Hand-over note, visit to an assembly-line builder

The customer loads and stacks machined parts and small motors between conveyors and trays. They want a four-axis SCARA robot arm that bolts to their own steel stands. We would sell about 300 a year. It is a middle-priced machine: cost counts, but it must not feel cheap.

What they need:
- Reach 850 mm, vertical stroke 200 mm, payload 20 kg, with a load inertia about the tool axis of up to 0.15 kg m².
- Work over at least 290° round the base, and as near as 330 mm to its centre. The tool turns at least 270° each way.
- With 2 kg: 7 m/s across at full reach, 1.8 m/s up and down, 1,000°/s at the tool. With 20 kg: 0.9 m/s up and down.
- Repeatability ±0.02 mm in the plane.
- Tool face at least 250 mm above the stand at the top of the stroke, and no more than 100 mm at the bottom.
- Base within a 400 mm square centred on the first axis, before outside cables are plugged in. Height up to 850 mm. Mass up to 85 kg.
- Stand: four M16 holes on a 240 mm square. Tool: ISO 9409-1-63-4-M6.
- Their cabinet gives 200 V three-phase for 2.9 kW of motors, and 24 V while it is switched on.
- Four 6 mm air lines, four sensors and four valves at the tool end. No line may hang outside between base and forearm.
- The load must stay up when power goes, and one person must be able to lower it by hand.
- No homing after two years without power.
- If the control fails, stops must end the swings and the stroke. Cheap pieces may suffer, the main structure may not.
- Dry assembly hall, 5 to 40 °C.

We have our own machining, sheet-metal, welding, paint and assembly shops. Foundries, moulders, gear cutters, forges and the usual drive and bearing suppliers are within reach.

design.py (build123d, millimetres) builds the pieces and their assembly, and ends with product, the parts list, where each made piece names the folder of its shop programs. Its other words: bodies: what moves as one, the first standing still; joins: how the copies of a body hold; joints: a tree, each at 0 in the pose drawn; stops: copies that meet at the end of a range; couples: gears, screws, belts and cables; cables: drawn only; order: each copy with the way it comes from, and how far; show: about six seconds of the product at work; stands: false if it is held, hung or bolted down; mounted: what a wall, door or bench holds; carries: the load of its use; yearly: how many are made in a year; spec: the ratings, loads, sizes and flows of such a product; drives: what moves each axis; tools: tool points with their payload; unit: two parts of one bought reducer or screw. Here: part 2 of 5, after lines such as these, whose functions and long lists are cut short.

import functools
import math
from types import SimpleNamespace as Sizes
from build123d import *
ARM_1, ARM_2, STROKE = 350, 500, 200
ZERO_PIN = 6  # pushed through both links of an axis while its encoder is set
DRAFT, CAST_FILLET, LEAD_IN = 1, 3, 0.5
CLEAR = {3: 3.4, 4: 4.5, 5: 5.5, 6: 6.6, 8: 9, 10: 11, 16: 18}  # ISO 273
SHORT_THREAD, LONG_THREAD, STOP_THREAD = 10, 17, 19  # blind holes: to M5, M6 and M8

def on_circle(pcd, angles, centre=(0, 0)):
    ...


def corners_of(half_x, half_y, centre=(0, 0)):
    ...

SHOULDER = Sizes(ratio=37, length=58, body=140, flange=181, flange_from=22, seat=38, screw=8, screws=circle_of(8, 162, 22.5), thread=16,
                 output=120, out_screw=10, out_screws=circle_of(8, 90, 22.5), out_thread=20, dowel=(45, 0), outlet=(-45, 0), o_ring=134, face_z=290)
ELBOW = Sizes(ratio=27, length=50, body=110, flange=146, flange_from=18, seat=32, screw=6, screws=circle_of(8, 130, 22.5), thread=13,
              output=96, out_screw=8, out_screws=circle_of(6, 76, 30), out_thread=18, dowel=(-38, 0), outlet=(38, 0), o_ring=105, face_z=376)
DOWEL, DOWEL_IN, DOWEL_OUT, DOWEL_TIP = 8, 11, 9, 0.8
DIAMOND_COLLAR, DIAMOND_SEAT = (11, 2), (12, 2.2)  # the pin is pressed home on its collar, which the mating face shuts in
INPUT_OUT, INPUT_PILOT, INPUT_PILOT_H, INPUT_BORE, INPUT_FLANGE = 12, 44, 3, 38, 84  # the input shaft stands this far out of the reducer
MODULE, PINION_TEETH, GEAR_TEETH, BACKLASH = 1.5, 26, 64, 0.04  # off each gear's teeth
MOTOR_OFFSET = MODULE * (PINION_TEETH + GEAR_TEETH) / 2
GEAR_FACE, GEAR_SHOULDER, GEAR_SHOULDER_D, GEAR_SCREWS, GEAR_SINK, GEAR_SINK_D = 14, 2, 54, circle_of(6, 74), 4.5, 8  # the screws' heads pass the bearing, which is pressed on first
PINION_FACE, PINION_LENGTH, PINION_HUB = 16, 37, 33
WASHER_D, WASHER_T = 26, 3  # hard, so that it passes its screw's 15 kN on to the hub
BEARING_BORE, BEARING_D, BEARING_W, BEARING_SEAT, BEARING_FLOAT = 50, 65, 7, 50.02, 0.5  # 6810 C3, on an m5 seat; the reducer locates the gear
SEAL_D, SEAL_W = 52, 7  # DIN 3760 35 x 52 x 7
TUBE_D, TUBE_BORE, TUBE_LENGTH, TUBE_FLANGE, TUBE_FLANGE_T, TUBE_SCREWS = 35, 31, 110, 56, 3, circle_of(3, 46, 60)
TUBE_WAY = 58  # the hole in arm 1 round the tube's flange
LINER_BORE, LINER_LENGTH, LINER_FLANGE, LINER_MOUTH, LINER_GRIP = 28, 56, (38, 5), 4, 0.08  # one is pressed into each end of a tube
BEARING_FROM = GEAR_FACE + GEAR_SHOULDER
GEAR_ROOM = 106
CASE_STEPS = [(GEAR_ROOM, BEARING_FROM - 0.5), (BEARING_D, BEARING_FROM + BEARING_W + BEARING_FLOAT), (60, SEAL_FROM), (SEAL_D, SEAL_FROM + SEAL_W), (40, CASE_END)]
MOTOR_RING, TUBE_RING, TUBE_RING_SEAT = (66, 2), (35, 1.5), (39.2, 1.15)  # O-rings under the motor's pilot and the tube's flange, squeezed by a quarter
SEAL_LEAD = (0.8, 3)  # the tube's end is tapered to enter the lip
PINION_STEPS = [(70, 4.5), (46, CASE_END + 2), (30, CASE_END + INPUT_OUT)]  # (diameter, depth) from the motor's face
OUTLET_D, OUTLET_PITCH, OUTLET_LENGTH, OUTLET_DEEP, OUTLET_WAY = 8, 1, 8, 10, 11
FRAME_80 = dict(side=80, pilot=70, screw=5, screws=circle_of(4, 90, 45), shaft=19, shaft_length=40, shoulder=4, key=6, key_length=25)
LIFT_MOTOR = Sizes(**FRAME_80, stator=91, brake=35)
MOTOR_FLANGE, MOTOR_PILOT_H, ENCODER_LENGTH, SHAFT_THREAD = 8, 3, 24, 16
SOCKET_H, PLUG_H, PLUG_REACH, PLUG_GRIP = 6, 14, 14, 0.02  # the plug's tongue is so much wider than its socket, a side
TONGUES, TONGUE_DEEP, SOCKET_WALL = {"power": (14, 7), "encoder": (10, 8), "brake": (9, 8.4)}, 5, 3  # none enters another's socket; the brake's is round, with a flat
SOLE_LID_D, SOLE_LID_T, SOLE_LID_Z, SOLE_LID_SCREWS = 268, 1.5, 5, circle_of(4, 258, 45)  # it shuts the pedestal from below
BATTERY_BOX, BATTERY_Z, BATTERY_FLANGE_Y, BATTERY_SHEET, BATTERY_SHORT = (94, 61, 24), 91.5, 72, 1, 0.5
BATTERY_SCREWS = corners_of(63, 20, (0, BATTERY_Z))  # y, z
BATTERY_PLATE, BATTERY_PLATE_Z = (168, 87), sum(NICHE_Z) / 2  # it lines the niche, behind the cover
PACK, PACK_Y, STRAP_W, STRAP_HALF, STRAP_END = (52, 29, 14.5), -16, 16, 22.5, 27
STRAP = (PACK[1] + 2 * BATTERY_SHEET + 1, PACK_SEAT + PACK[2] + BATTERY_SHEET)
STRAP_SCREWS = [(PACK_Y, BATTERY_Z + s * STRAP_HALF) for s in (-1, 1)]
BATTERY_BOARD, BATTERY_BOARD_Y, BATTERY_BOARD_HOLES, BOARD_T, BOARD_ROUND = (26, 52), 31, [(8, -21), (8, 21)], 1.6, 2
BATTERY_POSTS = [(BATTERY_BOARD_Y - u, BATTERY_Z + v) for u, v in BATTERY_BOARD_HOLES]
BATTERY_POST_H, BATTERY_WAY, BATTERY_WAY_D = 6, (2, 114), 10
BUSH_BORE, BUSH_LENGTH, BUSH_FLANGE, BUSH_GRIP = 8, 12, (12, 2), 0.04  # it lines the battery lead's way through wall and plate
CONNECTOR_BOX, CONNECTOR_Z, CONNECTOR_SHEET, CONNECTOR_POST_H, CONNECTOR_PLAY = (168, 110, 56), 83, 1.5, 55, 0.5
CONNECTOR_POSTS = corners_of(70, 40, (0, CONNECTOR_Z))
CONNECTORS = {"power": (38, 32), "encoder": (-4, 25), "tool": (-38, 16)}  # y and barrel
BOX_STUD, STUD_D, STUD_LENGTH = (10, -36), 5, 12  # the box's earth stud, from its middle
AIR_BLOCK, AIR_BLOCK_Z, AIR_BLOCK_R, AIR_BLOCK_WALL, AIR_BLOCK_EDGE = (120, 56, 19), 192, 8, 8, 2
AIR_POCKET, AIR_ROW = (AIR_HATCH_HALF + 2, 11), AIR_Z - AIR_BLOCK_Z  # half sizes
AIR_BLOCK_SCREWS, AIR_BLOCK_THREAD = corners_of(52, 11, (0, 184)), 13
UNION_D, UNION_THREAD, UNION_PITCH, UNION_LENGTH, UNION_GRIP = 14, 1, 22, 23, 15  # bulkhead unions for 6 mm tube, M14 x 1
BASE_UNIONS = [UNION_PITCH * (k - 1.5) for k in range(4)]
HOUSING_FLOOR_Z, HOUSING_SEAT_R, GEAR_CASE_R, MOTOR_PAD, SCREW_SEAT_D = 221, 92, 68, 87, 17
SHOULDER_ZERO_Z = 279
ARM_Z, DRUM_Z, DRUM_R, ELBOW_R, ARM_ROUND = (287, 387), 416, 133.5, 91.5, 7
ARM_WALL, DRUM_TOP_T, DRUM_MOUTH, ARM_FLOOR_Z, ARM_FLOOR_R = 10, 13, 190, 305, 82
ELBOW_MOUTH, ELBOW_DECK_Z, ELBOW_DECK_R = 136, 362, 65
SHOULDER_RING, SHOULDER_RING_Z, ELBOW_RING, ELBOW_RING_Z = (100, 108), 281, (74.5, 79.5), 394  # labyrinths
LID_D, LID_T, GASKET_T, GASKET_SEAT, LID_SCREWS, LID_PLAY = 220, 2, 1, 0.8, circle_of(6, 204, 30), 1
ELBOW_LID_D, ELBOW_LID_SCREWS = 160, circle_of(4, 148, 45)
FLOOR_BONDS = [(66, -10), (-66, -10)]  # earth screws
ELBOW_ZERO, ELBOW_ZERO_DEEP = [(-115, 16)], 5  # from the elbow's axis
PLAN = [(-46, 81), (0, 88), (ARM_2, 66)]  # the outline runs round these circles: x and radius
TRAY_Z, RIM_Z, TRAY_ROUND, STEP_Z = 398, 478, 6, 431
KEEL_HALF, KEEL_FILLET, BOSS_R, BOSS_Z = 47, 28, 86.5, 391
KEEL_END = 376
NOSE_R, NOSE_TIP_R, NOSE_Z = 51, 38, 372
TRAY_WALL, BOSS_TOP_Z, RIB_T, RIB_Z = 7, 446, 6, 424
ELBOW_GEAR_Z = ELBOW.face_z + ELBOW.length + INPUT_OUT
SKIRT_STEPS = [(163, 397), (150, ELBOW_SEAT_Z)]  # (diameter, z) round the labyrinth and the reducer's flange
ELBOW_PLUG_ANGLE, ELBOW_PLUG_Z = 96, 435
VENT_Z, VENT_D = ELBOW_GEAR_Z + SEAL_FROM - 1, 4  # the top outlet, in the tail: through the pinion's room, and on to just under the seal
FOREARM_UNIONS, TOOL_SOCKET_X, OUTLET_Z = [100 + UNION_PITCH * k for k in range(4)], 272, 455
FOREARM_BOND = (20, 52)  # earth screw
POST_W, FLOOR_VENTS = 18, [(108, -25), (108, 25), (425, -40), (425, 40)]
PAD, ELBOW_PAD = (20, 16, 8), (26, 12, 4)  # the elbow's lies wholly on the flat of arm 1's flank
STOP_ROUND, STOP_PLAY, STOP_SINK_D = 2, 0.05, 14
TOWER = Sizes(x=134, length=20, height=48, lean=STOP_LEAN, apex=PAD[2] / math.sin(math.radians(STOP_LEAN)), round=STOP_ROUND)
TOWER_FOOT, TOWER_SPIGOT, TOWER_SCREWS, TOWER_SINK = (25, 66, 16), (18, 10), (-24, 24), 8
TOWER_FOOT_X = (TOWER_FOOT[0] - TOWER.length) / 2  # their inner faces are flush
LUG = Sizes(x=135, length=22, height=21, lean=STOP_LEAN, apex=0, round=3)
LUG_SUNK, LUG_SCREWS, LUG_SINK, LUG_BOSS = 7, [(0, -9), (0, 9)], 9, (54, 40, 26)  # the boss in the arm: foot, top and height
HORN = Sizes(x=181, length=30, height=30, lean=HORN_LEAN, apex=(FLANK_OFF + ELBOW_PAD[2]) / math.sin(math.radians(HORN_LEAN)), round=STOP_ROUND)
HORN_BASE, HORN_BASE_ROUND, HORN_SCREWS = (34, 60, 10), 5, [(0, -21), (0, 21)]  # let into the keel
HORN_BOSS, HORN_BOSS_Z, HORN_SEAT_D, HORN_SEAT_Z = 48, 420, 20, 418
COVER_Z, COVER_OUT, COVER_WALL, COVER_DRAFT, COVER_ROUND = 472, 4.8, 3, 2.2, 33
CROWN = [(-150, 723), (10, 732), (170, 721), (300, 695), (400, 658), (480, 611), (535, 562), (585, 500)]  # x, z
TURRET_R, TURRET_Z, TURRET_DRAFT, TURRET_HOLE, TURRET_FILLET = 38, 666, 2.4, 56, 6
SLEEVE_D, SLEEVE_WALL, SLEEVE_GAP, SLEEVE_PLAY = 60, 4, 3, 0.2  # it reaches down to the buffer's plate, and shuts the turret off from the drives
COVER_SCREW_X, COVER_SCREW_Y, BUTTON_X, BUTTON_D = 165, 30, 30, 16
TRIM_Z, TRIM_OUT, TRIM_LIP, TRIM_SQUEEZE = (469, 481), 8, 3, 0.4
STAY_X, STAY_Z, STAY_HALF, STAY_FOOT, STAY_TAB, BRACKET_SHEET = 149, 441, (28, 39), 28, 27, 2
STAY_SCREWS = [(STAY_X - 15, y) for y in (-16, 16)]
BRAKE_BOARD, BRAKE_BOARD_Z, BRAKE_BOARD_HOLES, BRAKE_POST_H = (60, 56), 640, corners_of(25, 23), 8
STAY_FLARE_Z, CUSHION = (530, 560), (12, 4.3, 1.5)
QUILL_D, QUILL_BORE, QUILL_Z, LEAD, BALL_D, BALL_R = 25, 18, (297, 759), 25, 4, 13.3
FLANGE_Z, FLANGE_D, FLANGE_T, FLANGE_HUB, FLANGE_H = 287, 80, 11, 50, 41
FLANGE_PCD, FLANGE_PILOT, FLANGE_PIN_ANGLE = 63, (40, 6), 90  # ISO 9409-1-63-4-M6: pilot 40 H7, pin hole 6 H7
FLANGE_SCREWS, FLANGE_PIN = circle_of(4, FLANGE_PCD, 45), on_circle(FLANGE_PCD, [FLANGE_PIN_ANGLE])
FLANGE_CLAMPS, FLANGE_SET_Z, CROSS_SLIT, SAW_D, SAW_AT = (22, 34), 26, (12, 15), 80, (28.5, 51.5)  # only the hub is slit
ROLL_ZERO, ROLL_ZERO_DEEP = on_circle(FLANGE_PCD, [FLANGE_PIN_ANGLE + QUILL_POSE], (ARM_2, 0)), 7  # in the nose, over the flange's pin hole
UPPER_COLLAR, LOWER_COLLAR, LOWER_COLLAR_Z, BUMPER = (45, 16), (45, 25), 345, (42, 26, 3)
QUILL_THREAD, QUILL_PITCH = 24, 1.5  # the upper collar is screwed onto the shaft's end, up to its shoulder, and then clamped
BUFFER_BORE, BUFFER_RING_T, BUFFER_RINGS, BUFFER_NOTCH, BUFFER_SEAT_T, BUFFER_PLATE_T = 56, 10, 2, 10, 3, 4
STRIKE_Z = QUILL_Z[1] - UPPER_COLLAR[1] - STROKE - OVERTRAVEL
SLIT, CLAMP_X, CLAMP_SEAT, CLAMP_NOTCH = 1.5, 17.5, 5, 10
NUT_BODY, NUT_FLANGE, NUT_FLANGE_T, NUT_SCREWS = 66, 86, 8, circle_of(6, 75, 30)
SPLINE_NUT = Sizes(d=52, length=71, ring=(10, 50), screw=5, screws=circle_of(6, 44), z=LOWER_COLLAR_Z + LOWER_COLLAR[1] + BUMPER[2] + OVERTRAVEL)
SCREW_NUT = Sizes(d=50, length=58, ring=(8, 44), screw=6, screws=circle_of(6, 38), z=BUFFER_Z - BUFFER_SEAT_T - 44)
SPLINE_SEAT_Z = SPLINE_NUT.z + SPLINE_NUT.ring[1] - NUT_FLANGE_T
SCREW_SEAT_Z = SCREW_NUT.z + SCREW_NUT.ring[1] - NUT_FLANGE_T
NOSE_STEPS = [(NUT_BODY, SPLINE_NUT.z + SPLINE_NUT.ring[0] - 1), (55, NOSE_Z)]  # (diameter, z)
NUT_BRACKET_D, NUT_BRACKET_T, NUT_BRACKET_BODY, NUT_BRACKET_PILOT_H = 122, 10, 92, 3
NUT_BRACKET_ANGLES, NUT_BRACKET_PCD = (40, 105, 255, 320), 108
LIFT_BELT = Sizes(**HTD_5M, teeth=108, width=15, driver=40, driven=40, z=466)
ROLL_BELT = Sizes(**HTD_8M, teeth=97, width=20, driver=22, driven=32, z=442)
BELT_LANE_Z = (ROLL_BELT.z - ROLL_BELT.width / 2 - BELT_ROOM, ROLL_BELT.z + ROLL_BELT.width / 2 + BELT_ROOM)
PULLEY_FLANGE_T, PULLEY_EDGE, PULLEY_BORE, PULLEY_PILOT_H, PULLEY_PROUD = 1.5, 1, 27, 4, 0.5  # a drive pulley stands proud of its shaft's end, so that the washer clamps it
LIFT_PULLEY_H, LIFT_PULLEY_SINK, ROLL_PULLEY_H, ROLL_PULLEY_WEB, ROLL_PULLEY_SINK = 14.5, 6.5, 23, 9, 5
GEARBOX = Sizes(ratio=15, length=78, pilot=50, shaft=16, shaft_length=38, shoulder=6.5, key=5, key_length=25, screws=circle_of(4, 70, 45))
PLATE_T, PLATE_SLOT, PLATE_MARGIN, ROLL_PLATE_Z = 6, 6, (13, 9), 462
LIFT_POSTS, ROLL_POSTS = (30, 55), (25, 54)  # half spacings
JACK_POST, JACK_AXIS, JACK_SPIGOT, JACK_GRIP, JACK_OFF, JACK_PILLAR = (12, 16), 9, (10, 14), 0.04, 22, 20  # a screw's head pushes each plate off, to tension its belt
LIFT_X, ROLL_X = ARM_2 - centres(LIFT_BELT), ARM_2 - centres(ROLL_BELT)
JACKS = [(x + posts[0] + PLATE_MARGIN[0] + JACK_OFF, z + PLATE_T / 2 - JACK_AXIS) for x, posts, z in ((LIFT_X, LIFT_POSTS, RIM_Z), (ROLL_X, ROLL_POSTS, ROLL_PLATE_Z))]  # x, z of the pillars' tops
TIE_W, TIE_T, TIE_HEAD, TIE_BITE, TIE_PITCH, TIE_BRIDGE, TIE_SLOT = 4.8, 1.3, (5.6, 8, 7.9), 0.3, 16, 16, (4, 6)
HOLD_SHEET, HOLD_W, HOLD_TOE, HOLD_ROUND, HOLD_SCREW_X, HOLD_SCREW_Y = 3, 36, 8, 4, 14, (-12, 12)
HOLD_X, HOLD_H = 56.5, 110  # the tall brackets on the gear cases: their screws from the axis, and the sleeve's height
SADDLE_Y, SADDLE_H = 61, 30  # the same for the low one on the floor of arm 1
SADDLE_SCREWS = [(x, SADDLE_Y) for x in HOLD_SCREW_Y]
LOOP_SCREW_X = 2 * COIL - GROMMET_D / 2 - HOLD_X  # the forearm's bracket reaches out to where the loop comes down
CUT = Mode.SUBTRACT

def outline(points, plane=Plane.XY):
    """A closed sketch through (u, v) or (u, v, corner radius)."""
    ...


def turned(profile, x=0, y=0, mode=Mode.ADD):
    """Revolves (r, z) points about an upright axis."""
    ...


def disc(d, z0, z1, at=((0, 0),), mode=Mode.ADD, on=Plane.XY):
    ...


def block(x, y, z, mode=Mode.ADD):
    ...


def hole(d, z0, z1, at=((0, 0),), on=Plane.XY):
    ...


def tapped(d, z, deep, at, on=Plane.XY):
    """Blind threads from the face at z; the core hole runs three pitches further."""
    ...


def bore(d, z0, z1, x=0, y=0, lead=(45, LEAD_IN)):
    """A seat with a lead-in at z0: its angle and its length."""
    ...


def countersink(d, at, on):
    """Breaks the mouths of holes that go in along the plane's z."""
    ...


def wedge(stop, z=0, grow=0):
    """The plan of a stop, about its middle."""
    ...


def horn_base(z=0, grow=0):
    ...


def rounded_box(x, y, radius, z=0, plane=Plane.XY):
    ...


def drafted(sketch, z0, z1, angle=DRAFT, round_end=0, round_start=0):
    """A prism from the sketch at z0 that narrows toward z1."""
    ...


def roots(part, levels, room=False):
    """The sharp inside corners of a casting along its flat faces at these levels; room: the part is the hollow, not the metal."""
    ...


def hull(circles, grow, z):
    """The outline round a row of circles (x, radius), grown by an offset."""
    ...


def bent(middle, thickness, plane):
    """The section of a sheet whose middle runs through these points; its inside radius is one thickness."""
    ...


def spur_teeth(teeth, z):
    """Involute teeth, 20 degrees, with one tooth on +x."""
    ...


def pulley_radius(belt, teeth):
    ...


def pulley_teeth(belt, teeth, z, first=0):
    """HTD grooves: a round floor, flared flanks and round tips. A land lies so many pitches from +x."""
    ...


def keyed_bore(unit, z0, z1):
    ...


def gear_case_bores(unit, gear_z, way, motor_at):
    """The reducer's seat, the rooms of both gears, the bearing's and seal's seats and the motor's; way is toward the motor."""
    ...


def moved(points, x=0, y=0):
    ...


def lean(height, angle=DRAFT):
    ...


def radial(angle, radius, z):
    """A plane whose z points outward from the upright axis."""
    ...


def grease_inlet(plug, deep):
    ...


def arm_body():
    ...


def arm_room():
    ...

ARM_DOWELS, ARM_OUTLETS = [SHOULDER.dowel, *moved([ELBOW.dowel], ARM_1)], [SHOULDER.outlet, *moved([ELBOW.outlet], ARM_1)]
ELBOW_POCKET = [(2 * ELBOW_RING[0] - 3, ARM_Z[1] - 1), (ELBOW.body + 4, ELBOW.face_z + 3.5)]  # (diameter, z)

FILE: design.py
def make_first_arm():
    elbow = [(ARM_1, 0)]
    with BuildPart() as arm:
        add(arm_body())
        add(arm_room(), mode=CUT)
        bore(SHOULDER.output, ARM_Z[0], SHOULDER.face_z)
        hole(TUBE_WAY, ARM_Z[0], ARM_Z[1], [(0, 0)] + elbow)
        hole(CLEAR[SHOULDER.out_screw], ARM_Z[0], ARM_FLOOR_Z, SHOULDER.out_screws)
        hole(DOWEL, ARM_Z[0], ARM_Z[1], ARM_DOWELS)
        hole(DIAMOND_SEAT[0], ARM_Z[0], SHOULDER.face_z + DIAMOND_SEAT[1], ARM_DOWELS[:1])
        hole(DIAMOND_SEAT[0], ELBOW.face_z - DIAMOND_SEAT[1], ARM_Z[1], ARM_DOWELS[1:])
        hole(OUTLET_WAY, ARM_Z[0], ARM_Z[1], ARM_OUTLETS)
        tapped(5, ARM_FLOOR_Z, -SHORT_THREAD, SADDLE_SCREWS + FLOOR_BONDS)
        bore(LID_D + LID_PLAY, DRUM_Z, DRUM_Z - LID_T - GASKET_SEAT)
        hole(4, DRUM_Z - DRUM_TOP_T, DRUM_Z, LID_SCREWS)
        extrude(Pos(LUG.x, 0) * wedge(LUG, ARM_Z[0], STOP_PLAY), LUG_SUNK, dir=(0, 0, 1), mode=CUT)
        tapped(8, ARM_Z[0] + LUG_SUNK, STOP_THREAD, moved(LUG_SCREWS, LUG.x))
        hole(ZERO_PIN, ARM_Z[1] - ELBOW_ZERO_DEEP, ARM_Z[1], moved(ELBOW_ZERO, ARM_1))
        for d, z in ELBOW_POCKET:
            hole(d, z, ELBOW_RING_Z, elbow)
        bore(ELBOW.output, ELBOW_POCKET[1][1], ELBOW.face_z, ARM_1)
        hole(CLEAR[ELBOW.out_screw], ELBOW_DECK_Z, ELBOW.face_z, moved(ELBOW.out_screws, ARM_1))
        bore(ELBOW_LID_D + LID_PLAY, ARM_Z[0], ARM_Z[0] + LID_T, ARM_1)
        hole(4, ARM_Z[0], ARM_Z[0] + ARM_WALL + 0.5, moved(ELBOW_LID_SCREWS, ARM_1))
    return arm.part


def keel_relief(grow, z):
    """The plan of what is left free beside the keel, where the folded forearm passes the shoulder drum."""
    with BuildSketch(Plane.XY.offset(z)) as relief:
        add(outline([(-160, -130), (KEEL_END + grow, -130), (KEEL_END + grow, -KEEL_HALF + grow, 4 + grow), (0, -KEEL_HALF + grow),
                     (0, KEEL_HALF - grow), (KEEL_END + grow, KEEL_HALF - grow, 4 + grow), (KEEL_END + grow, 130), (-160, 130)]))
        Circle(BOSS_R - grow, mode=CUT)
        fillet(relief.vertices().filter_by_position(Axis.X, 20, BOSS_R), KEEL_FILLET + grow)
    return relief.sketch


@functools.cache
def tray_body():
    with BuildPart() as body:
        add(drafted(hull(PLAN, 0, RIM_Z), RIM_Z, TRAY_Z, DRAFT, TRAY_ROUND))
        add(drafted(keel_relief(0, STEP_Z), STEP_Z, BOSS_Z, -DRAFT), mode=CUT)
        turned([(0, BOSS_Z), (BOSS_R - 1, BOSS_Z, 1.5), (BOSS_R - 0.6, TRAY_Z + 12), (0, TRAY_Z + 12)])
        turned([(0, NOSE_Z), (NOSE_TIP_R, NOSE_Z, 6), (NOSE_R - 0.3, TRAY_Z - 8, 14), (NOSE_R, TRAY_Z + 2), (0, TRAY_Z + 2)], ARM_2)
        fillet(roots(body.part, (TRAY_Z, STEP_Z)), 2)
    return body.part


def wall_post(x, y, angle, top):
    """A boss that stands out of the wall, round its screw at x, y."""
    with BuildSketch(Plane.XY.offset(top)) as post:
        with Locations(Location((x, y, 0), angle) * Pos(20, 0)):
            SlotCenterToCenter(40, POST_W)
    return drafted(post.sketch, top, TRAY_Z, -1.5)


def stay_seat():
    x = STAY_SCREWS[0][0]
    return rounded_box((x - POST_W / 2, x + POST_W / 2), (-KEEL_HALF, KEEL_HALF), 4, STAY_Z)


@functools.cache
def tray_room():
    wall, top = TRAY_WALL, RIM_Z
    with BuildPart() as room:
        add(drafted(hull(PLAN, -wall, top), top, TRAY_Z + wall, 1.5, 5))
        add(drafted(keel_relief(wall, STEP_Z + wall), STEP_Z + wall, BOSS_Z, -1.5), mode=CUT)
        turned([(0, TRAY_Z), (BOSS_R + 2, TRAY_Z), (BOSS_R, BOSS_TOP_Z, 5), (GEAR_CASE_R + 1, BOSS_TOP_Z), (GEAR_CASE_R, top), (0, top)], mode=CUT)
        add(drafted(rounded_box((-140, -20), (-45, 45), 5, top), top, STEP_Z, -1.5), mode=CUT)  # the elbow motor's pad
        turned([(0, TRAY_Z), (NUT_FLANGE / 2 + 10, TRAY_Z), (NUT_FLANGE / 2 + 1, SPLINE_SEAT_Z), (0, SPLINE_SEAT_Z)], ARM_2, mode=CUT)
        for x, z in JACKS:  # a rib, and a pillar on it
            add(drafted(rounded_box((x - RIB_T / 2, x + RIB_T / 2), (-80, 80), 2, RIB_Z), RIB_Z, TRAY_Z, -2), mode=CUT)
            turned([(0, TRAY_Z), (JACK_PILLAR / 2 + lean(z - TRAY_Z, 1.5), TRAY_Z), (JACK_PILLAR / 2, z), (0, z)], x, mode=CUT)
        add(drafted(stay_seat(), STAY_Z, TRAY_Z, -1.5), mode=CUT)
        add(drafted(rounded_box((HORN.x - HORN_BOSS / 2, HORN.x + HORN_BOSS / 2), (-KEEL_HALF, KEEL_HALF), 4, HORN_BOSS_Z), HORN_BOSS_Z, TRAY_Z, -1.5), mode=CUT)
        for x, y in corners_of(*LIFT_POSTS, (LIFT_X, 0)):
            add(wall_post(x, y, math.copysign(90, y), top), mode=CUT)
        for x, y in corners_of(*ROLL_POSTS, (ROLL_X, 0)):
            add(wall_post(x, y, math.copysign(90, y), ROLL_PLATE_Z - 6), mode=CUT)
            turned([(0, STEP_Z), (POST_W / 2 - 0.2, STEP_Z), (POST_W / 2 - 1, ROLL_PLATE_Z), (0, ROLL_PLATE_Z)], x, y, CUT)
        for angle, (x, y) in zip(NUT_BRACKET_ANGLES, on_circle(NUT_BRACKET_PCD - 1, NUT_BRACKET_ANGLES, (ARM_2, 0))):
            add(wall_post(x, y, angle, top), mode=CUT)
        fillet(roots(room.part, (TRAY_Z + wall, STEP_Z + wall, BOSS_TOP_Z), room=True), CAST_FILLET)
    return room.part


def flank(x, z):
    """A plane on the forearm's right side; its z points out."""
    (_, wide), (length, narrow) = PLAN[1:]
    taper = math.asin((wide - narrow) / length)
    out = Vector(math.sin(taper), -math.cos(taper), -lean(1)).normalized()
    y = (x * math.sin(taper) - wide + lean(RIM_Z - z)) / math.cos(taper)
    return Plane((x, y, z), (math.cos(taper), math.sin(taper), 0), out)


ELBOW_PLUG, ELBOW_GREASE_WAY = radial(ELBOW_PLUG_ANGLE, PLAN[1][1] - lean(RIM_Z - ELBOW_PLUG_Z), ELBOW_PLUG_Z), BOSS_R - GEAR_ROOM / 2 + 3
TAIL_R = PLAN[0][1] - PLAN[0][0] - lean(RIM_Z - VENT_Z)
VENT, VENT_WAYS = radial(180, TAIL_R, VENT_Z), [(OUTLET_D - OUTLET_PITCH, TAIL_R - MOTOR_OFFSET - PINION_STEPS[1][0] / 2 + 2), (VENT_D, TAIL_R - CASE_STEPS[2][0] / 2 + 1)]  # (diameter, depth)
NUT_BRACKET_SCREWS = on_circle(NUT_BRACKET_PCD, NUT_BRACKET_ANGLES)


def make_forearm():
    nose = [(ARM_2, 0)]
    with BuildPart() as tray:
        add(tray_body())
        add(tray_room(), mode=CUT)
        for (d, z), level in zip(SKIRT_STEPS, (BOSS_Z, SKIRT_STEPS[0][1])):
            bore(d, level, z)
        gear_case_bores(ELBOW, ELBOW_GEAR_Z, 1, (-MOTOR_OFFSET, 0))
        grease_inlet(ELBOW_PLUG, ELBOW_GREASE_WAY)
        for d, deep in [(OUTLET_D, OUTLET_DEEP), *VENT_WAYS]:
            hole(d, 1, -deep, on=VENT)
        add(Solid.make_cone(VENT_D / 2, 0, 0.3 * VENT_D, Plane(VENT.offset(-deep).origin, z_dir=-VENT.z_dir)), mode=CUT)  # the drill's point
        hole(ZERO_PIN, STEP_Z - 1, RIM_Z, ELBOW_ZERO)
        hole(ZERO_PIN, NOSE_Z, NOSE_Z + ROLL_ZERO_DEEP, ROLL_ZERO)
        hole(NUT_BRACKET_BODY, SPLINE_SEAT_Z, RIM_Z, nose)
        block((ARM_2 - NUT_BRACKET_BODY / 2, ARM_2), (-NUT_BRACKET_BODY / 2, NUT_BRACKET_BODY / 2), BELT_LANE_Z, CUT)
        bore(NUT_BODY, SPLINE_SEAT_Z, NOSE_STEPS[0][1], ARM_2)
        bore(*NOSE_STEPS[1], SPLINE_SEAT_Z, ARM_2)
        tapped(5, SPLINE_SEAT_Z, -SHORT_THREAD, moved(NUT_SCREWS, ARM_2))
        tapped(6, RIM_Z, -LONG_THREAD, moved(NUT_BRACKET_SCREWS, ARM_2) + corners_of(*LIFT_POSTS, (LIFT_X, 0)))
        tapped(6, ROLL_PLATE_Z, -LONG_THREAD, corners_of(*ROLL_POSTS, (ROLL_X, 0)))
        hole(CLEAR[6], TRAY_Z, TRAY_Z + TRAY_WALL, FLOOR_VENTS)
        countersink(CLEAR[6], FLOOR_VENTS, Plane.XY.offset(TRAY_Z))
        tapped(5, STAY_Z, -SHORT_THREAD, STAY_SCREWS)
        tapped(5, RIM_Z, -SHORT_THREAD, [FOREARM_BOND])
        extrude(Pos(HORN.x, 0) * horn_base(TRAY_Z, STOP_PLAY), HORN_BASE[2], dir=(0, 0, 1), mode=CUT)
        add(drafted(Pos(HORN.x, 0) * horn_base(TRAY_Z, STOP_PLAY + LEAD_IN), TRAY_Z, TRAY_Z + LEAD_IN, 45), mode=CUT)
        hole(CLEAR[8], TRAY_Z, HORN_BOSS_Z, moved(HORN_SCREWS, HORN.x))
        hole(HORN_SEAT_D, HORN_SEAT_Z, HORN_BOSS_Z, moved(HORN_SCREWS, HORN.x))
        for x, z in JACKS:
            hole(JACK_SPIGOT[0], z - JACK_SPIGOT[1] - 2, z, [(x, 0)])
        for x, d in [(x, UNION_D) for x in FOREARM_UNIONS] + [(TOOL_SOCKET_X, CONNECTORS["tool"][1])]:
            hole(d, 1, -TRAY_WALL - 2, on=flank(x, OUTLET_Z))
    return tray.part


# ================================================================ covers
def crown_line(inset=0):
    line = Edge.make_spline([Vector(p) for p in CROWN])
    spots = [k / 16 for k in range(17)]
    return Edge.make_spline([line @ t + (line % t).cross(Vector(0, 0, 1)) * inset for t in spots])


def on_crown(x, y=0, inset=0):
    """A plane that touches the cover's top; its z points out."""
    line = crown_line(inset)
    t = min((k / 2000 for k in range(2001)), key=lambda t: abs((line @ t).X - x))
    p, way = line @ t, line % t
    return Plane((p.X, y, p.Y), (way.X, 0, way.Y), (-way.Y, 0, way.X))


@functools.cache
def cover_form(inset, z=COVER_Z):
    """The cover as a solid, down to z; inset by its wall it is the room inside."""
    with BuildPart() as form:
        add(drafted(hull(PLAN, COVER_OUT - inset + lean(COVER_Z - z, COVER_DRAFT), z), z, COVER_Z + 290, COVER_DRAFT))
        with BuildSketch(Plane.XZ.offset(-120)):
            with BuildLine():
                line = add(crown_line(inset)).edge()
                Polyline(line @ 1, ((line @ 1).X, 400), ((line @ 0).X, 400), line @ 0)
            make_face()
        extrude(amount=240, dir=(0, -1, 0), mode=Mode.INTERSECT)
        fillet(form.faces().filter_by(GeomType.EXTRUSION)[0].edges(), COVER_ROUND - inset)
        r, foot = TURRET_R - inset, COVER_Z + 40
        turned([(0, foot), (r + lean(TURRET_Z - foot, TURRET_DRAFT), foot), (r, TURRET_Z - inset, 6 - inset), (0, TURRET_Z - inset)], ARM_2)
        root = form.edges(Select.LAST).filter_by(lambda e: e.geom_type not in (GeomType.LINE, GeomType.CIRCLE) and all(math.hypot((e @ t).X - ARM_2, (e @ t).Y) < r + 8 for t in (0, 0.5, 1))
                                                 and abs(math.hypot((e @ 0.5).X - ARM_2, (e @ 0.5).Y) - r - lean(TURRET_Z - (e @ 0.5).Z, TURRET_DRAFT)) < 0.2)
        fillet(root, TURRET_FILLET + inset)
    return form.part


COVER_SCREWS = [on_crown(COVER_SCREW_X, y) for y in (-COVER_SCREW_Y, COVER_SCREW_Y)]
BUTTON = on_crown(BUTTON_X)


def make_cover():
    with BuildPart() as cover:
        add(cover_form(0))
        add(cover_form(COVER_WALL, COVER_Z - 2), mode=CUT)
        hole(TURRET_HOLE, TURRET_Z - 6, TURRET_Z + 1, [(ARM_2, 0)])
        for seat, d in [(seat, CLEAR[4]) for seat in COVER_SCREWS] + [(BUTTON, BUTTON_D + 0.5)]:
            hole(d, 1, -6, on=seat)
    return cover.part


SLEEVE_Z = STRIKE_Z + SLEEVE_GAP
SLEEVE_LENGTH = TURRET_Z - SLEEVE_Z


def make_quill_sleeve():
    inside, spigot, shoulder = SLEEVE_D / 2 - SLEEVE_WALL, (TURRET_HOLE - SLEEVE_PLAY) / 2, SLEEVE_LENGTH - COVER_WALL
    with BuildPart() as sleeve:
        turned(chamfered([(inside, 0), (SLEEVE_D / 2, 0), (SLEEVE_D / 2, shoulder), (spigot, shoulder), (spigot, SLEEVE_LENGTH, "c"), (inside, SLEEVE_LENGTH)]))
    return sleeve.part


def make_edge_trim():
    with BuildPart() as trim:
        add(drafted(hull(PLAN, TRIM_OUT, TRIM_Z[0]), TRIM_Z[0], TRIM_Z[1], COVER_DRAFT, 2.5, 5))
        lip = RIM_Z - TRIM_SQUEEZE
        add(drafted(hull(PLAN, -TRIM_SQUEEZE, lip), lip, TRIM_Z[0] - 1), mode=CUT)
        extrude(hull(PLAN, -TRIM_LIP, lip), 10, dir=(0, 0, 1), mode=CUT)
        slot = [drafted(hull(PLAN, COVER_OUT - inset, COVER_Z), COVER_Z, TRIM_Z[1] + 1, COVER_DRAFT) for inset in (0, COVER_WALL)]
        add(slot[0] - slot[1], mode=CUT)
    return trim.part


# ================================================================ sheet pieces
def flat_disc(d, thickness, holes=(), hole_d=0, inside=0):
    with BuildPart() as sheet:
        with BuildSketch():
            Circle(d / 2)
            if inside:
                Circle(inside / 2, mode=CUT)
            if holes:
                with Locations(*holes):
                    Circle(hole_d / 2, mode=CUT)
        extrude(amount=thickness)
    return sheet.part


def make_shoulder_lid():
    return flat_disc(LID_D, LID_T, LID_SCREWS, CLEAR[4])


def make_lid_gasket():
    return flat_disc(LID_D, GASKET_T, LID_SCREWS, CLEAR[4], DRUM_MOUTH)


def make_elbow_lid():
    return flat_disc(ELBOW_LID_D, LID_T, ELBOW_LID_SCREWS, CLEAR[4])


def make_sole_lid():
    return flat_disc(SOLE_LID_D, SOLE_LID_T, SOLE_LID_SCREWS, CLEAR[4])


def make_shaft_washer():
    return flat_disc(WASHER_D, WASHER_T, inside=CLEAR[6])


def make_bumper():
    return flat_disc(BUMPER[0], BUMPER[2], inside=BUMPER[1])


def make_buffer_seat():
    return flat_disc(NUT_FLANGE, BUFFER_SEAT_T, NUT_SCREWS, CLEAR[5], BUFFER_BORE)


def notched_ring(inside, thickness):
    """The notches pass the heads of the screw nut's screws."""
    with BuildPart() as ring:
        with BuildSketch():
            Circle(NUT_FLANGE / 2)
            Circle(inside / 2, mode=CUT)
            with Locations(*[Location((x, y, 0), math.degrees(math.atan2(y, x))) * Pos(BUFFER_NOTCH / 2, 0) for x, y in NUT_SCREWS]):
                SlotCenterToCenter(BUFFER_NOTCH, BUFFER_NOTCH, mode=CUT)
        extrude(amount=thickness)
    return ring.part


def make_quill_buffer():
    return notched_ring(BUFFER_BORE, BUFFER_RING_T)


def make_buffer_plate():
    return notched_ring(PULLEY_BORE, BUFFER_PLATE_T)


def rubber_pad(size):
    with BuildPart() as pad:
        with BuildSketch():
            RectangleRounded(*size[:2], 2)
        extrude(amount=size[2])
    return pad.part


def make_stop_pad():
    return rubber_pad(PAD)


def make_elbow_stop_pad():
    return rubber_pad(ELBOW_PAD)


def motor_plate(posts, pilot, screws=(), screw_hole=0):
    with BuildPart() as plate:
        with BuildSketch():
            RectangleRounded(2 * (posts[0] + PLATE_MARGIN[0]), 2 * (posts[1] + PLATE_MARGIN[1]), 6)
            Circle(pilot / 2 + 0.15, mode=CUT)
            with Locations(*corners_of(*posts)):  # the plate slides to tension the belt
                SlotCenterToCenter(PLATE_SLOT, CLEAR[6], mode=CUT)
        extrude(amount=PLATE_T)
        if screws:
            hole(screw_hole, 0, PLATE_T, screws)
    return plate.part


def make_lift_plate():
    return motor_plate(LIFT_POSTS, LIFT_MOTOR.pilot, LIFT_MOTOR.screws, 5)


def make_roll_plate():
    return motor_plate(ROLL_POSTS, GEARBOX.pilot, GEARBOX.screws, CLEAR[5])


def tie_slots(height, turn):
    """Across the upright and up it; the bundle runs up it, or is turned from that way."""
    with BuildSketch() as slots:
        with Locations(Location((0, height, 0), turn)), GridLocations(TIE_BRIDGE + TIE_SLOT[0], TIE_PITCH, 2, 2):
            Rectangle(*TIE_SLOT)
    return slots.sketch


def harness_hold(height, turn, screw_x=HOLD_SCREW_X):
    t, half, top = HOLD_SHEET, HOLD_W / 2, height + HOLD_W / 2
    with BuildPart() as bracket:
        extrude(bent([(screw_x + HOLD_TOE, t / 2), (t / 2, t / 2), (t / 2, top)], t, Plane.XZ.offset(-half)), HOLD_W, dir=(0, -1, 0))
        fillet(bracket.edges().filter_by(Axis.X).group_by(Axis.Z)[-1] + bracket.edges().filter_by(Axis.Z).group_by(Axis.X)[-1], HOLD_ROUND)
        extrude(Plane.YZ * tie_slots(height, turn), t, dir=(1, 0, 0), mode=CUT)
        hole(CLEAR[5], 0, t, [(screw_x, y) for y in HOLD_SCREW_Y])
    return bracket.part


def make_harness_bracket():
    return harness_hold(HOLD_H, 0)


def make_loop_bracket():
    return harness_hold(HOLD_H, 0, LOOP_SCREW_X)


def make_harness_saddle():
    return harness_hold(SADDLE_H, 90)


STAY_SEAT = on_crown(COVER_SCREW_X, 0, 0).offset(-COVER_WALL - CUSHION[2])  # the stay's tab lies under the cover here
STAY_SLOPE = math.degrees(math.asin(STAY_SEAT.z_dir.X))
STAY_NUT = STAY_SEAT.offset(-BRACKET_SHEET / 2).origin - Vector(STAY_X, 0, STAY_Z)
STAY_HEIGHT = STAY_NUT.Z + lean(STAY_NUT.X, STAY_SLOPE)  # to the corner of the sheet's middle
STAY_TAB_PLANE = Plane(STAY_NUT, STAY_SEAT.x_dir, STAY_SEAT.z_dir)
BRAKE_POSTS = [(u, BRAKE_BOARD_Z - STAY_Z + v) for u, v in BRAKE_BOARD_HOLES]
CLINCH_HOLE = {3: 4.2, 4: 5.4}


def make_cover_stay():
    t, (slim, wide), (low, high) = BRACKET_SHEET, STAY_HALF, [z - STAY_Z for z in STAY_FLARE_Z]
    tip = Vector(0, STAY_HEIGHT) + Vector(STAY_TAB, 0).rotate(Axis.Z, -STAY_SLOPE)
    with BuildPart() as stay:
        extrude(bent([(-STAY_FOOT, t / 2), (0, t / 2), (0, STAY_HEIGHT), (tip.X, tip.Y)], t, Plane.XZ.offset(-wide)), 2 * wide, dir=(0, -1, 0))
        for side in (-1, 1):
            waist = outline([(side * slim, -1), (side * wide, -1), (side * wide, high), (side * slim, low)], Plane.YZ.offset(-STAY_FOOT))
            extrude(waist, STAY_FOOT + t, dir=(1, 0, 0), mode=CUT)
        hole(CLEAR[5], 0, t, moved(STAY_SCREWS, -STAY_X))
        hole(CLINCH_HOLE[3], -t, t, BRAKE_POSTS, Plane.YZ)
        hole(CLINCH_HOLE[4], -t, t, [(0, -COVER_SCREW_Y), (0, COVER_SCREW_Y)], STAY_TAB_PLANE)
    return stay.part

def channel(width, depth, t, plane, flange=0):
    """A U whose back lies under z = 0, or a hat with its brims at z = -depth."""
    u, z = (width - t) / 2, -depth + (t / 2 if flange else 0)
    legs = [(-u, z), (-u, -t / 2), (u, -t / 2), (u, z)]
    return bent([(-flange, z), *legs, (flange, z)] if flange else legs, t, plane)


def folded_box(size, t, flange=0, short=0):
    """A face with four folded sides; the corners stay open by a bend's width."""
    width, height, depth = size
    extrude(channel(width, depth, t, Plane.XZ.offset(2 * t - height / 2), flange), height - 4 * t, dir=(0, -1, 0))
    extrude(channel(height, depth - short, t, Plane.YZ.offset(2 * t - width / 2)), width - 4 * t, dir=(1, 0, 0))


def on_front(points):
    return [(-y, z) for y, z in points]


def make_battery_plate():  # strap and standoffs hold it while the cover is off
    with BuildPart() as plate:
        with BuildSketch():
            RectangleRounded(*BATTERY_PLATE, 3)
            for d, points in ((CLEAR[4], BATTERY_SCREWS), (CLEAR[3], STRAP_SCREWS + BATTERY_POSTS), (BATTERY_WAY_D + 4, [BATTERY_WAY])):
                with Locations(*moved(on_front(points), 0, -BATTERY_PLATE_Z)):
                    Circle(d / 2, mode=CUT)
        extrude(amount=BATTERY_SHEET)
    return plate.part


def make_lead_bush():
    with BuildPart() as bush:
        r, inside, (flange, high) = (BATTERY_WAY_D + BUSH_GRIP) / 2, BUSH_BORE / 2, BUSH_FLANGE
        turned(chamfered([(inside, -high, "c"), (flange / 2, -high), (flange / 2, 0), (r, 0), (r, BUSH_LENGTH, "c"), (inside, BUSH_LENGTH)]))
    return bush.part


def make_battery_cover():
    with BuildPart() as cover:
        folded_box(BATTERY_BOX, BATTERY_SHEET, BATTERY_FLANGE_Y, BATTERY_SHORT)
        hole(CLEAR[4], -BATTERY_BOX[2], 2 - BATTERY_BOX[2], moved(BATTERY_SCREWS, 0, -BATTERY_Z))
    return cover.part


def make_battery_strap():
    t = BATTERY_SHEET
    with BuildPart() as strap:
        extrude(channel(*STRAP, t, Plane.YZ.offset(-STRAP_W / 2), STRAP_END), STRAP_W, dir=(1, 0, 0))
        hole(CLEAR[3], -STRAP[1], t - STRAP[1], moved(STRAP_SCREWS, -PACK_Y, -BATTERY_Z))
    return strap.part


def make_connector_box():
    with BuildPart() as box:
        folded_box(CONNECTOR_BOX, CONNECTOR_SHEET)
        hole(CLEAR[5], -CONNECTOR_SHEET, 0, moved(CONNECTOR_POSTS, 0, -CONNECTOR_Z))
        for y, barrel in CONNECTORS.values():
            hole(barrel + CONNECTOR_PLAY, -CONNECTOR_SHEET, 0, [(y, 0)])
        hole(STUD_D, -CONNECTOR_SHEET, 0, [BOX_STUD])
    return box.part


def bare_board(size, holes):
    with BuildPart() as board:
        with BuildSketch():
            RectangleRounded(*size, BOARD_ROUND)
            with Locations(*holes):
                Circle(3.2 / 2, mode=CUT)
        extrude(amount=BOARD_T)
    return board.part


def make_battery_board():
    return bare_board(BATTERY_BOARD, BATTERY_BOARD_HOLES)


def make_brake_board():
    return bare_board(BRAKE_BOARD, BRAKE_BOARD_HOLES)


# ================================================================ turned and milled pieces
def chamfered(points, size=LEAD_IN):
    """A profile whose corners marked with a third entry, "c", are broken."""
    out = []
    for before, p, after in zip(points[-1:] + points, points, points[1:] + points):
        here = Vector(*p[:2])
        out += [tuple(here + (Vector(*q[:2]) - here).normalized() * size)[:2] for q in (before, after)] if p[2:] == ("c",) else [p]
    return out


PINION_PROFILE = chamfered([(FRAME_80["shaft"] / 2, 0, "c"), (MODULE * (PINION_TEETH / 2 + 1), 0), (MODULE * (PINION_TEETH / 2 + 1), PINION_FACE),
                            (PINION_HUB / 2, PINION_FACE), (PINION_HUB / 2, PINION_LENGTH, "c"), (FRAME_80["shaft"] / 2, PINION_LENGTH, "c")])


def toothed(teeth, z0, z1):
    """Cuts the tooth gaps into the blank's rim."""
    with BuildSketch(Plane.XY.offset(z0)) as gaps:
        Circle(MODULE * (teeth / 2 + 2))
        add(spur_teeth(teeth, 0), mode=CUT)
    extrude(gaps.sketch, z1 - z0, dir=(0, 0, 1), mode=CUT)


def make_pinion():
    with BuildPart() as pinion:
        turned(PINION_PROFILE)
        toothed(PINION_TEETH, 0, PINION_FACE)
        keyed_bore(Sizes(**FRAME_80), 0, PINION_LENGTH)
    return pinion.part


GEAR_R, GEAR_END = MODULE * (GEAR_TEETH / 2 + 1), BEARING_FROM + BEARING_W
GEAR_PROFILE = chamfered([(INPUT_PILOT / 2, 0, "c"), (GEAR_R, 0), (GEAR_R, GEAR_FACE), (GEAR_SHOULDER_D / 2, GEAR_FACE), (GEAR_SHOULDER_D / 2, BEARING_FROM),
                          (BEARING_SEAT / 2, BEARING_FROM), (BEARING_SEAT / 2, GEAR_END, "c"), (INPUT_BORE / 2, GEAR_END, "c"),
                          (INPUT_BORE / 2, INPUT_PILOT_H + 1), (INPUT_PILOT / 2, INPUT_PILOT_H + 1)])


def make_centre_gear():
    with BuildPart() as gear:
        turned(GEAR_PROFILE)
        toothed(GEAR_TEETH, 0, GEAR_FACE)
        hole(CLEAR[4], 0, GEAR_FACE, GEAR_SCREWS)
        hole(GEAR_SINK_D, GEAR_FACE - GEAR_SINK, GEAR_FACE, GEAR_SCREWS)
    return gear.part


TUBE_PROFILE = chamfered([(TUBE_BORE / 2, -TUBE_FLANGE_T, "c"), (TUBE_FLANGE / 2, -TUBE_FLANGE_T, "c"), (TUBE_FLANGE / 2, 0), (TUBE_D / 2, 0),
                          (TUBE_D / 2, TUBE_LENGTH - SEAL_LEAD[1]), (TUBE_D / 2 - SEAL_LEAD[0], TUBE_LENGTH), (TUBE_BORE / 2, TUBE_LENGTH, "c")])


def make_cable_tube():
    with BuildPart() as tube:
        turned(TUBE_PROFILE)
        hole(CLEAR[4], -TUBE_FLANGE_T, 0, TUBE_SCREWS)
    return tube.part


LINER_R = (TUBE_BORE + LINER_GRIP) / 2
LINER_PROFILE = chamfered([(LINER_BORE / 2, -LINER_FLANGE[1], LINER_MOUTH), (LINER_FLANGE[0] / 2, -LINER_FLANGE[1]), (LINER_FLANGE[0] / 2, 0), (LINER_R, 0),
                           (LINER_R, LINER_LENGTH, "c"), (LINER_BORE / 2, LINER_LENGTH, "c")])


def make_tube_liner():
    with BuildPart() as liner:
        turned(LINER_PROFILE)
    return liner.part


def spigot(d, length, x=0):
    """It hangs from z = 0."""
    turned(chamfered([(0, 0), (0, -length), (d / 2, -length, "c"), (d / 2, 0)]), x)


def make_jack_post():
    side, height = JACK_POST
    with BuildPart() as post:
        block((-side / 2, side / 2), (-side / 2, side / 2), (0, height))
        spigot(JACK_SPIGOT[0] + JACK_GRIP, JACK_SPIGOT[1])
        hole(6, -side / 2, side / 2, [(0, JACK_AXIS)], Plane.YZ)
    return post.part


NUT_BRACKET_H = SCREW_SEAT_Z - RIM_Z
NUT_BRACKET_PROFILE = chamfered([(NUT_BODY / 2, -NUT_BRACKET_PILOT_H, "c"), (NUT_BRACKET_BODY / 2 - 0.03, -NUT_BRACKET_PILOT_H, "c"), (NUT_BRACKET_BODY / 2 - 0.03, 0),
                                 (NUT_BRACKET_D / 2, 0, "c"), (NUT_BRACKET_D / 2, NUT_BRACKET_T, "c"), (NUT_BRACKET_BODY / 2, NUT_BRACKET_T),
                                 (NUT_BRACKET_BODY / 2, NUT_BRACKET_H, "c"), (NUT_BODY / 2, NUT_BRACKET_H, "c")])


def make_nut_bracket():
    with BuildPart() as bracket:
        turned(NUT_BRACKET_PROFILE)
        hole(CLEAR[6], 0, NUT_BRACKET_T, NUT_BRACKET_SCREWS)
        tapped(5, NUT_BRACKET_H, -SHORT_THREAD, NUT_SCREWS)
    return bracket.part


# The pulleys' insides from the top down: the pilot on the nut, whose face is z = 0, the quill's way and the room for the screws' heads; in the roll pulley these come in reverse.
LIFT_PULLEY_HOLLOW = [(SCREW_NUT.d / 2 + LEAD_IN, PULLEY_PILOT_H), (SCREW_NUT.d / 2, PULLEY_PILOT_H - LEAD_IN), (SCREW_NUT.d / 2, 0), (PULLEY_BORE / 2, 0),
                      (PULLEY_BORE / 2, LIFT_PULLEY_SINK - LIFT_PULLEY_H), (SCREW_NUT.d / 2, LIFT_PULLEY_SINK - LIFT_PULLEY_H), (SCREW_NUT.d / 2, -LIFT_PULLEY_H)]
ROLL_PULLEY_HOLLOW = [(SPLINE_NUT.d / 2 + 2, ROLL_PULLEY_WEB), (SPLINE_NUT.d / 2 + 2, ROLL_PULLEY_WEB - ROLL_PULLEY_SINK), (PULLEY_BORE / 2, ROLL_PULLEY_WEB - ROLL_PULLEY_SINK),
                      (PULLEY_BORE / 2, 0), (SPLINE_NUT.d / 2, 0), (SPLINE_NUT.d / 2, LEAD_IN - PULLEY_PILOT_H), (SPLINE_NUT.d / 2 + LEAD_IN, -PULLEY_PILOT_H),
                      (SPLINE_NUT.d / 2 + 5, -PULLEY_PILOT_H), (SPLINE_NUT.d / 2 + 5, ROLL_PULLEY_WEB - ROLL_PULLEY_H)]


def driven_pulley(belt, hollow, nut):
    top, foot, rim = hollow[0][1], hollow[-1][1], pulley_radius(belt, belt.driven)
    with BuildPart() as pulley:
        extrude(pulley_teeth(belt, belt.driven, foot), top - foot, dir=(0, 0, 1))
        for z, way in ((top, -1), (foot, 1)):  # the teeth's ends lead the belt on
            turned([(rim - PULLEY_EDGE, z), (rim + 1, z), (rim + 1, z + way * (PULLEY_EDGE + 1))], mode=CUT)
        turned([(0, top), *hollow, (0, foot)], mode=CUT)
        hole(CLEAR[nut.screw], foot, top, nut.screws)
    return pulley.part


def make_lift_pulley():
    return driven_pulley(LIFT_BELT, LIFT_PULLEY_HOLLOW, SCREW_NUT)


def make_roll_pulley():
    return driven_pulley(ROLL_BELT, ROLL_PULLEY_HOLLOW, SPLINE_NUT)


ACROSS_SLIT = Plane((0, 0, 0), (1, 0, 0), (0, -1, 0))  # u = x, v = z


def clamp_screws(radius, screws):
    """The screws that draw a slit along +x shut."""
    at = [(CLAMP_X, z) for z in screws]
    hole(5, 0, -radius, at, ACROSS_SLIT)
    hole(CLEAR[5], 0, radius, at, ACROSS_SLIT)
    with BuildSketch(ACROSS_SLIT.offset(CLAMP_SEAT)) as notches:  # for the heads
        with Locations(*moved(at, radius / 2)):
            SlotCenterToCenter(radius, CLAMP_NOTCH)
    extrude(notches.sketch, radius, mode=CUT)


def collar_profile(d, height, inside):
    return chamfered([(inside / 2, 0, "c"), (d / 2, 0, "c"), (d / 2, height, "c"), (inside / 2, height, "c")])


def collar(d, height, inside):
    with BuildPart() as ring:
        turned(collar_profile(d, height, inside))
        block((0, d), (-SLIT / 2, SLIT / 2), (0, height), CUT)
        clamp_screws(d / 2, [height / 2])
    return ring.part


def make_upper_collar():
    return collar(*UPPER_COLLAR, QUILL_THREAD)


def make_lower_collar():
    return collar(*LOWER_COLLAR, QUILL_D)


FLANGE_PROFILE = chamfered([(FLANGE_PILOT[0] / 2, 0, "c"), (FLANGE_D / 2, 0, "c"), (FLANGE_D / 2, FLANGE_T, "c"), (FLANGE_HUB / 2, FLANGE_T), (FLANGE_HUB / 2, FLANGE_H, "c"),
                            (QUILL_D / 2, FLANGE_H, "c"), (QUILL_D / 2, QUILL_Z[0] - FLANGE_Z), (QUILL_BORE / 2, QUILL_Z[0] - FLANGE_Z),
                            (QUILL_BORE / 2, FLANGE_PILOT[1]), (FLANGE_PILOT[0] / 2, FLANGE_PILOT[1])])


def make_tool_flange():
    with BuildPart() as flange:
        turned(FLANGE_PROFILE)
        block((0, FLANGE_HUB), (-FLANGE_HUB, FLANGE_HUB), CROSS_SLIT, CUT)  # frees the jaws from the disc
        hole(SAW_D, -SLIT / 2, SLIT / 2, [SAW_AT], ACROSS_SLIT)
        clamp_screws(FLANGE_HUB / 2, FLANGE_CLAMPS)
        hole(6, 0, FLANGE_T, FLANGE_SCREWS)
        hole(ZERO_PIN, 0, FLANGE_T, FLANGE_PIN)
        hole(6, QUILL_D / 2 - 1, FLANGE_HUB / 2, on=radial(180, 0, FLANGE_SET_Z))
    return flange.part


def make_shoulder_lug():  # z = 0 is the arm's underside; its screws go in from below
    with BuildPart() as lug:
        extrude(wedge(LUG, -LUG.height), LUG.height + LUG_SUNK, dir=(0, 0, 1))
        chamfer(lug.edges().group_by(Axis.Z)[-1], LEAD_IN)
        hole(CLEAR[8], -LUG.height, LUG_SUNK, LUG_SCREWS)
        hole(STOP_SINK_D, -LUG.height, LUG_SINK - LUG.height, LUG_SCREWS)
        hole(ZERO_PIN, -LUG.length, LUG.length, [(0, SHOULDER_ZERO_Z - ARM_Z[0])], Plane.YZ)
    return lug.part


def make_elbow_stop():  # z = 0 is the keel's underside; its screws come from inside the forearm
    with BuildPart() as stop:
        extrude(horn_base(), HORN_BASE[2])
        chamfer(stop.edges().group_by(Axis.Z)[-1], LEAD_IN)
        extrude(wedge(HORN), HORN.height, dir=(0, 0, -1))
        hole(8, 0, HORN_BASE[2], HORN_SCREWS)
    return stop.part


def tower_foot():
    return rounded_box((-TOWER.length / 2, TOWER_FOOT[0] - TOWER.length / 2), (-TOWER_FOOT[1] / 2, TOWER_FOOT[1] / 2), STOP_ROUND)


def make_shoulder_stop():
    screws, foot = [(TOWER_FOOT_X, y) for y in TOWER_SCREWS], TOWER_FOOT[2]
    with BuildPart() as stop:
        extrude(tower_foot(), foot)
        extrude(wedge(TOWER), TOWER.height, dir=(0, 0, 1))
        spigot(TOWER_SPIGOT[0] - STOP_PLAY, TOWER_SPIGOT[1], TOWER_FOOT_X)
        hole(CLEAR[8], 0, foot, screws)
        hole(STOP_SINK_D, foot - TOWER_SINK, foot, screws)
    return stop.part


def air_pocket():
    return rounded_box((-AIR_POCKET[0], AIR_POCKET[0]), (AIR_ROW - AIR_POCKET[1], AIR_ROW + AIR_POCKET[1]), 6)


def make_air_block():
    width, height, depth = AIR_BLOCK
    with BuildPart() as air:
        with BuildSketch():
            RectangleRounded(width, height, AIR_BLOCK_R)
        extrude(amount=depth)
        chamfer(air.edges().group_by(Axis.Z)[-1], AIR_BLOCK_EDGE)
        extrude(air_pocket(), depth - AIR_BLOCK_WALL, mode=CUT)
        hole(UNION_D, 0, depth, [(y, AIR_ROW) for y in BASE_UNIONS])
        hole(CLEAR[5], 0, depth, moved(AIR_BLOCK_SCREWS, 0, -AIR_BLOCK_Z))
    return air.part


# ================================================================ bought units
RUN = 0.05  # play between the parts of a unit
O_RING_CORD, O_RING_GROOVE, O_RING_AT = 2, (2.8, 1.6), 6


def make_reducer_case(unit):
    r, inside, groove = unit.body / 2 - 0.07, unit.output / 2 + RUN, unit.seat + O_RING_AT
    width, floor = O_RING_GROOVE[0], unit.body / 2 - O_RING_GROOVE[1]
    with BuildPart() as case:
        turned(chamfered([(inside, 5), (r, 5, "c"), (r, unit.flange_from), (unit.flange / 2, unit.flange_from, "c"), (unit.flange / 2, unit.seat, "c"), (r, unit.seat),
                          (r, groove - width / 2), (floor, groove - width / 2), (floor, groove + width / 2), (r, groove + width / 2), (r, unit.length, "c"),
                          (inside, unit.length), (inside, unit.seat + RUN), (inside + 3, unit.seat + RUN), (inside + 3, unit.flange_from - RUN), (inside, unit.flange_from - RUN)]))
        hole(CLEAR[unit.screw], unit.flange_from, unit.seat, unit.screws)
    return case.part


def make_reducer_output(unit):
    r, inside = unit.output / 2, INPUT_PILOT / 2 + 1 + RUN
    with BuildPart() as output:
        turned(chamfered([(TUBE_D / 2 + 0.02, 0, "c"), (r, 0, "c"), (r, unit.flange_from), (r + 3, unit.flange_from), (r + 3, unit.seat), (r, unit.seat), (r, unit.length - 1),
                          (inside, unit.length - 1), (inside, 40 + RUN), (inside + 3, 40 + RUN), (inside + 3, 30 - RUN), (inside, 30 - RUN), (inside, 18), (TUBE_D / 2 + 0.02, 18)]))
        hole(unit.out_screw, 0, unit.out_thread, unit.out_screws)
        hole(4, 0, 10, TUBE_SCREWS)
        hole(DOWEL, 0, DOWEL_OUT + 1, [unit.dowel])
        hole(OUTLET_D, 0, OUTLET_DEEP, [unit.outlet])
        hole(OUTLET_D - 2, 0, unit.length, [unit.outlet])  # the grease's way past the discs and the main bearing
        hole(TUBE_RING_SEAT[0], 0, TUBE_RING_SEAT[1])
    return output.part


def make_reducer_input(unit):
    r, face = INPUT_PILOT / 2 + 1, unit.length + INPUT_OUT
    with BuildPart() as shaft:
        turned(chamfered([(INPUT_BORE / 2, 20), (r, 20), (r, 30), (r + 3, 30), (r + 3, 40), (r, 40), (r, unit.length + 2), (INPUT_FLANGE / 2, unit.length + 2), (INPUT_FLANGE / 2, face),
                          (INPUT_PILOT / 2 - 0.01, face), (INPUT_PILOT / 2 - 0.01, face + INPUT_PILOT_H, "c"), (INPUT_BORE / 2, face + INPUT_PILOT_H)]))
        hole(4, unit.length + 2, face, GEAR_SCREWS)
    return shaft.part


def spigot_ring(unit):  # stretched by 2 per cent
    return unit.body - 2 * O_RING_GROOVE[1], O_RING_CORD


def make_o_ring(inside, cord):
    with BuildPart() as ring:
        Torus((inside + cord) / 2, cord / 2)
    return ring.part


BEARING_PITCH, BEARING_BALL = (BEARING_BORE + BEARING_D) / 2, 3.75


def bearing_ring(inside, outside):
    with BuildPart() as ring:
        turned(chamfered([(inside / 2, 0, "c"), (outside / 2, 0, "c"), (outside / 2, BEARING_W, "c"), (inside / 2, BEARING_W, "c")], 0.3))
        with Locations((0, 0, BEARING_W / 2)):
            Torus(BEARING_PITCH / 2, BEARING_BALL * 0.52, mode=CUT)
    return ring.part


def make_bearing_outer_ring():
    return bearing_ring(BEARING_PITCH + BEARING_BALL * 0.6, BEARING_D)


def make_bearing_inner_ring():
    return bearing_ring(BEARING_BORE, BEARING_PITCH - BEARING_BALL * 0.6)


def make_bearing_balls():
    with BuildPart() as balls:
        disc(BEARING_PITCH + 1.3, 2.8, 5.8)  # the cage
        hole(BEARING_PITCH - 1.3, 2.8, 5.8)
        with Locations((0, 0, BEARING_W / 2)), PolarLocations(BEARING_PITCH / 2, 28):
            Sphere(BEARING_BALL / 2)
    return balls.part


def make_lip_seal():  # its lip looks toward +z, the grease
    r, out, w = TUBE_D / 2, SEAL_D / 2, SEAL_W
    with BuildPart() as seal:
        turned([(out - 0.6, 0), (out, 0.7), (out, w - 0.7), (out - 0.6, w), (out - 2.2, w), (out - 2.2, 2), (r + 2.1, 2), (r + 1.8, 3), (r + 2.7, 4.6), (r + 2.4, w - 0.4),
                (r + 1.6, w - 0.4), (r, 5), (r + 1.4, 2), (r + 1.5, 0)])
    return seal.part


def sockets(motor):
    """Where the power, brake and encoder plugs sit along a motor."""
    return Sizes(power=motor.stator - 14, brake=motor.stator + motor.brake / 2, encoder=motor.stator + motor.brake + ENCODER_LENGTH / 2)


def plug_tongue(kind, y, z, mode, grip=0):
    """Its cut corner, or its flat, is the key."""
    width, height = TONGUES[kind]
    u, v = width / 2 + grip, height / 2
    with BuildSketch(Plane.XZ.offset(-y)) as tongue:
        with Locations((0, z)):
            if kind == "brake":
                Circle(u)
                with Locations((0, height - u)):
                    Rectangle(width, width, align=(Align.CENTER, Align.MIN), mode=CUT)
            else:
                Polygon((-u, -v), (u, -v), (u, v - 2), (u - 2, v), (-u, v), align=None)
    extrude(tongue.sketch, TONGUE_DEEP, dir=(0, -1, 0), mode=mode)


def socket(motor, kind):
    top, z, half = motor.side / 2 + SOCKET_H, getattr(sockets(motor), kind), TONGUES[kind][0] / 2 + SOCKET_WALL
    block((-half, half), (motor.side / 2 - 9, top), (z - 7, z + 7))
    plug_tongue(kind, top, z, CUT)


def motor_block(motor, z0, z1):
    """The square body, its corners scooped for the key."""
    with BuildSketch(Plane.XY.offset(z0)) as section:
        Rectangle(motor.side, motor.side)
        with Locations(*[(x + math.copysign(10, x), y + math.copysign(10, y)) for x, y in motor.screws]):
            RectangleRounded(20 + 2 * motor.screw + 1, 20 + 2 * motor.screw + 1, motor.screw + 0.5, mode=CUT)
    extrude(section.sketch, z1 - z0)


def make_motor_stator(motor):  # the flange's face is z = 0, and the shaft points to -z
    with BuildPart() as stator:
        with BuildSketch():
            RectangleRounded(motor.side, motor.side, motor.side / 10)
        extrude(amount=MOTOR_FLANGE)
        turned(chamfered([(0, -MOTOR_PILOT_H), (motor.pilot / 2 - 0.01, -MOTOR_PILOT_H, "c"), (motor.pilot / 2 - 0.01, 0), (0, 0)]))
        motor_block(motor, MOTOR_FLANGE, motor.stator)
        socket(motor, "power")
        hole(CLEAR[motor.screw], 0, MOTOR_FLANGE, motor.screws)
        hole(motor.shaft + 6 + 2 * RUN, -MOTOR_PILOT_H, motor.stator)
        hole(motor.side / 2 + 1, 16 - RUN, motor.stator - 12 + RUN)
    return stator.part
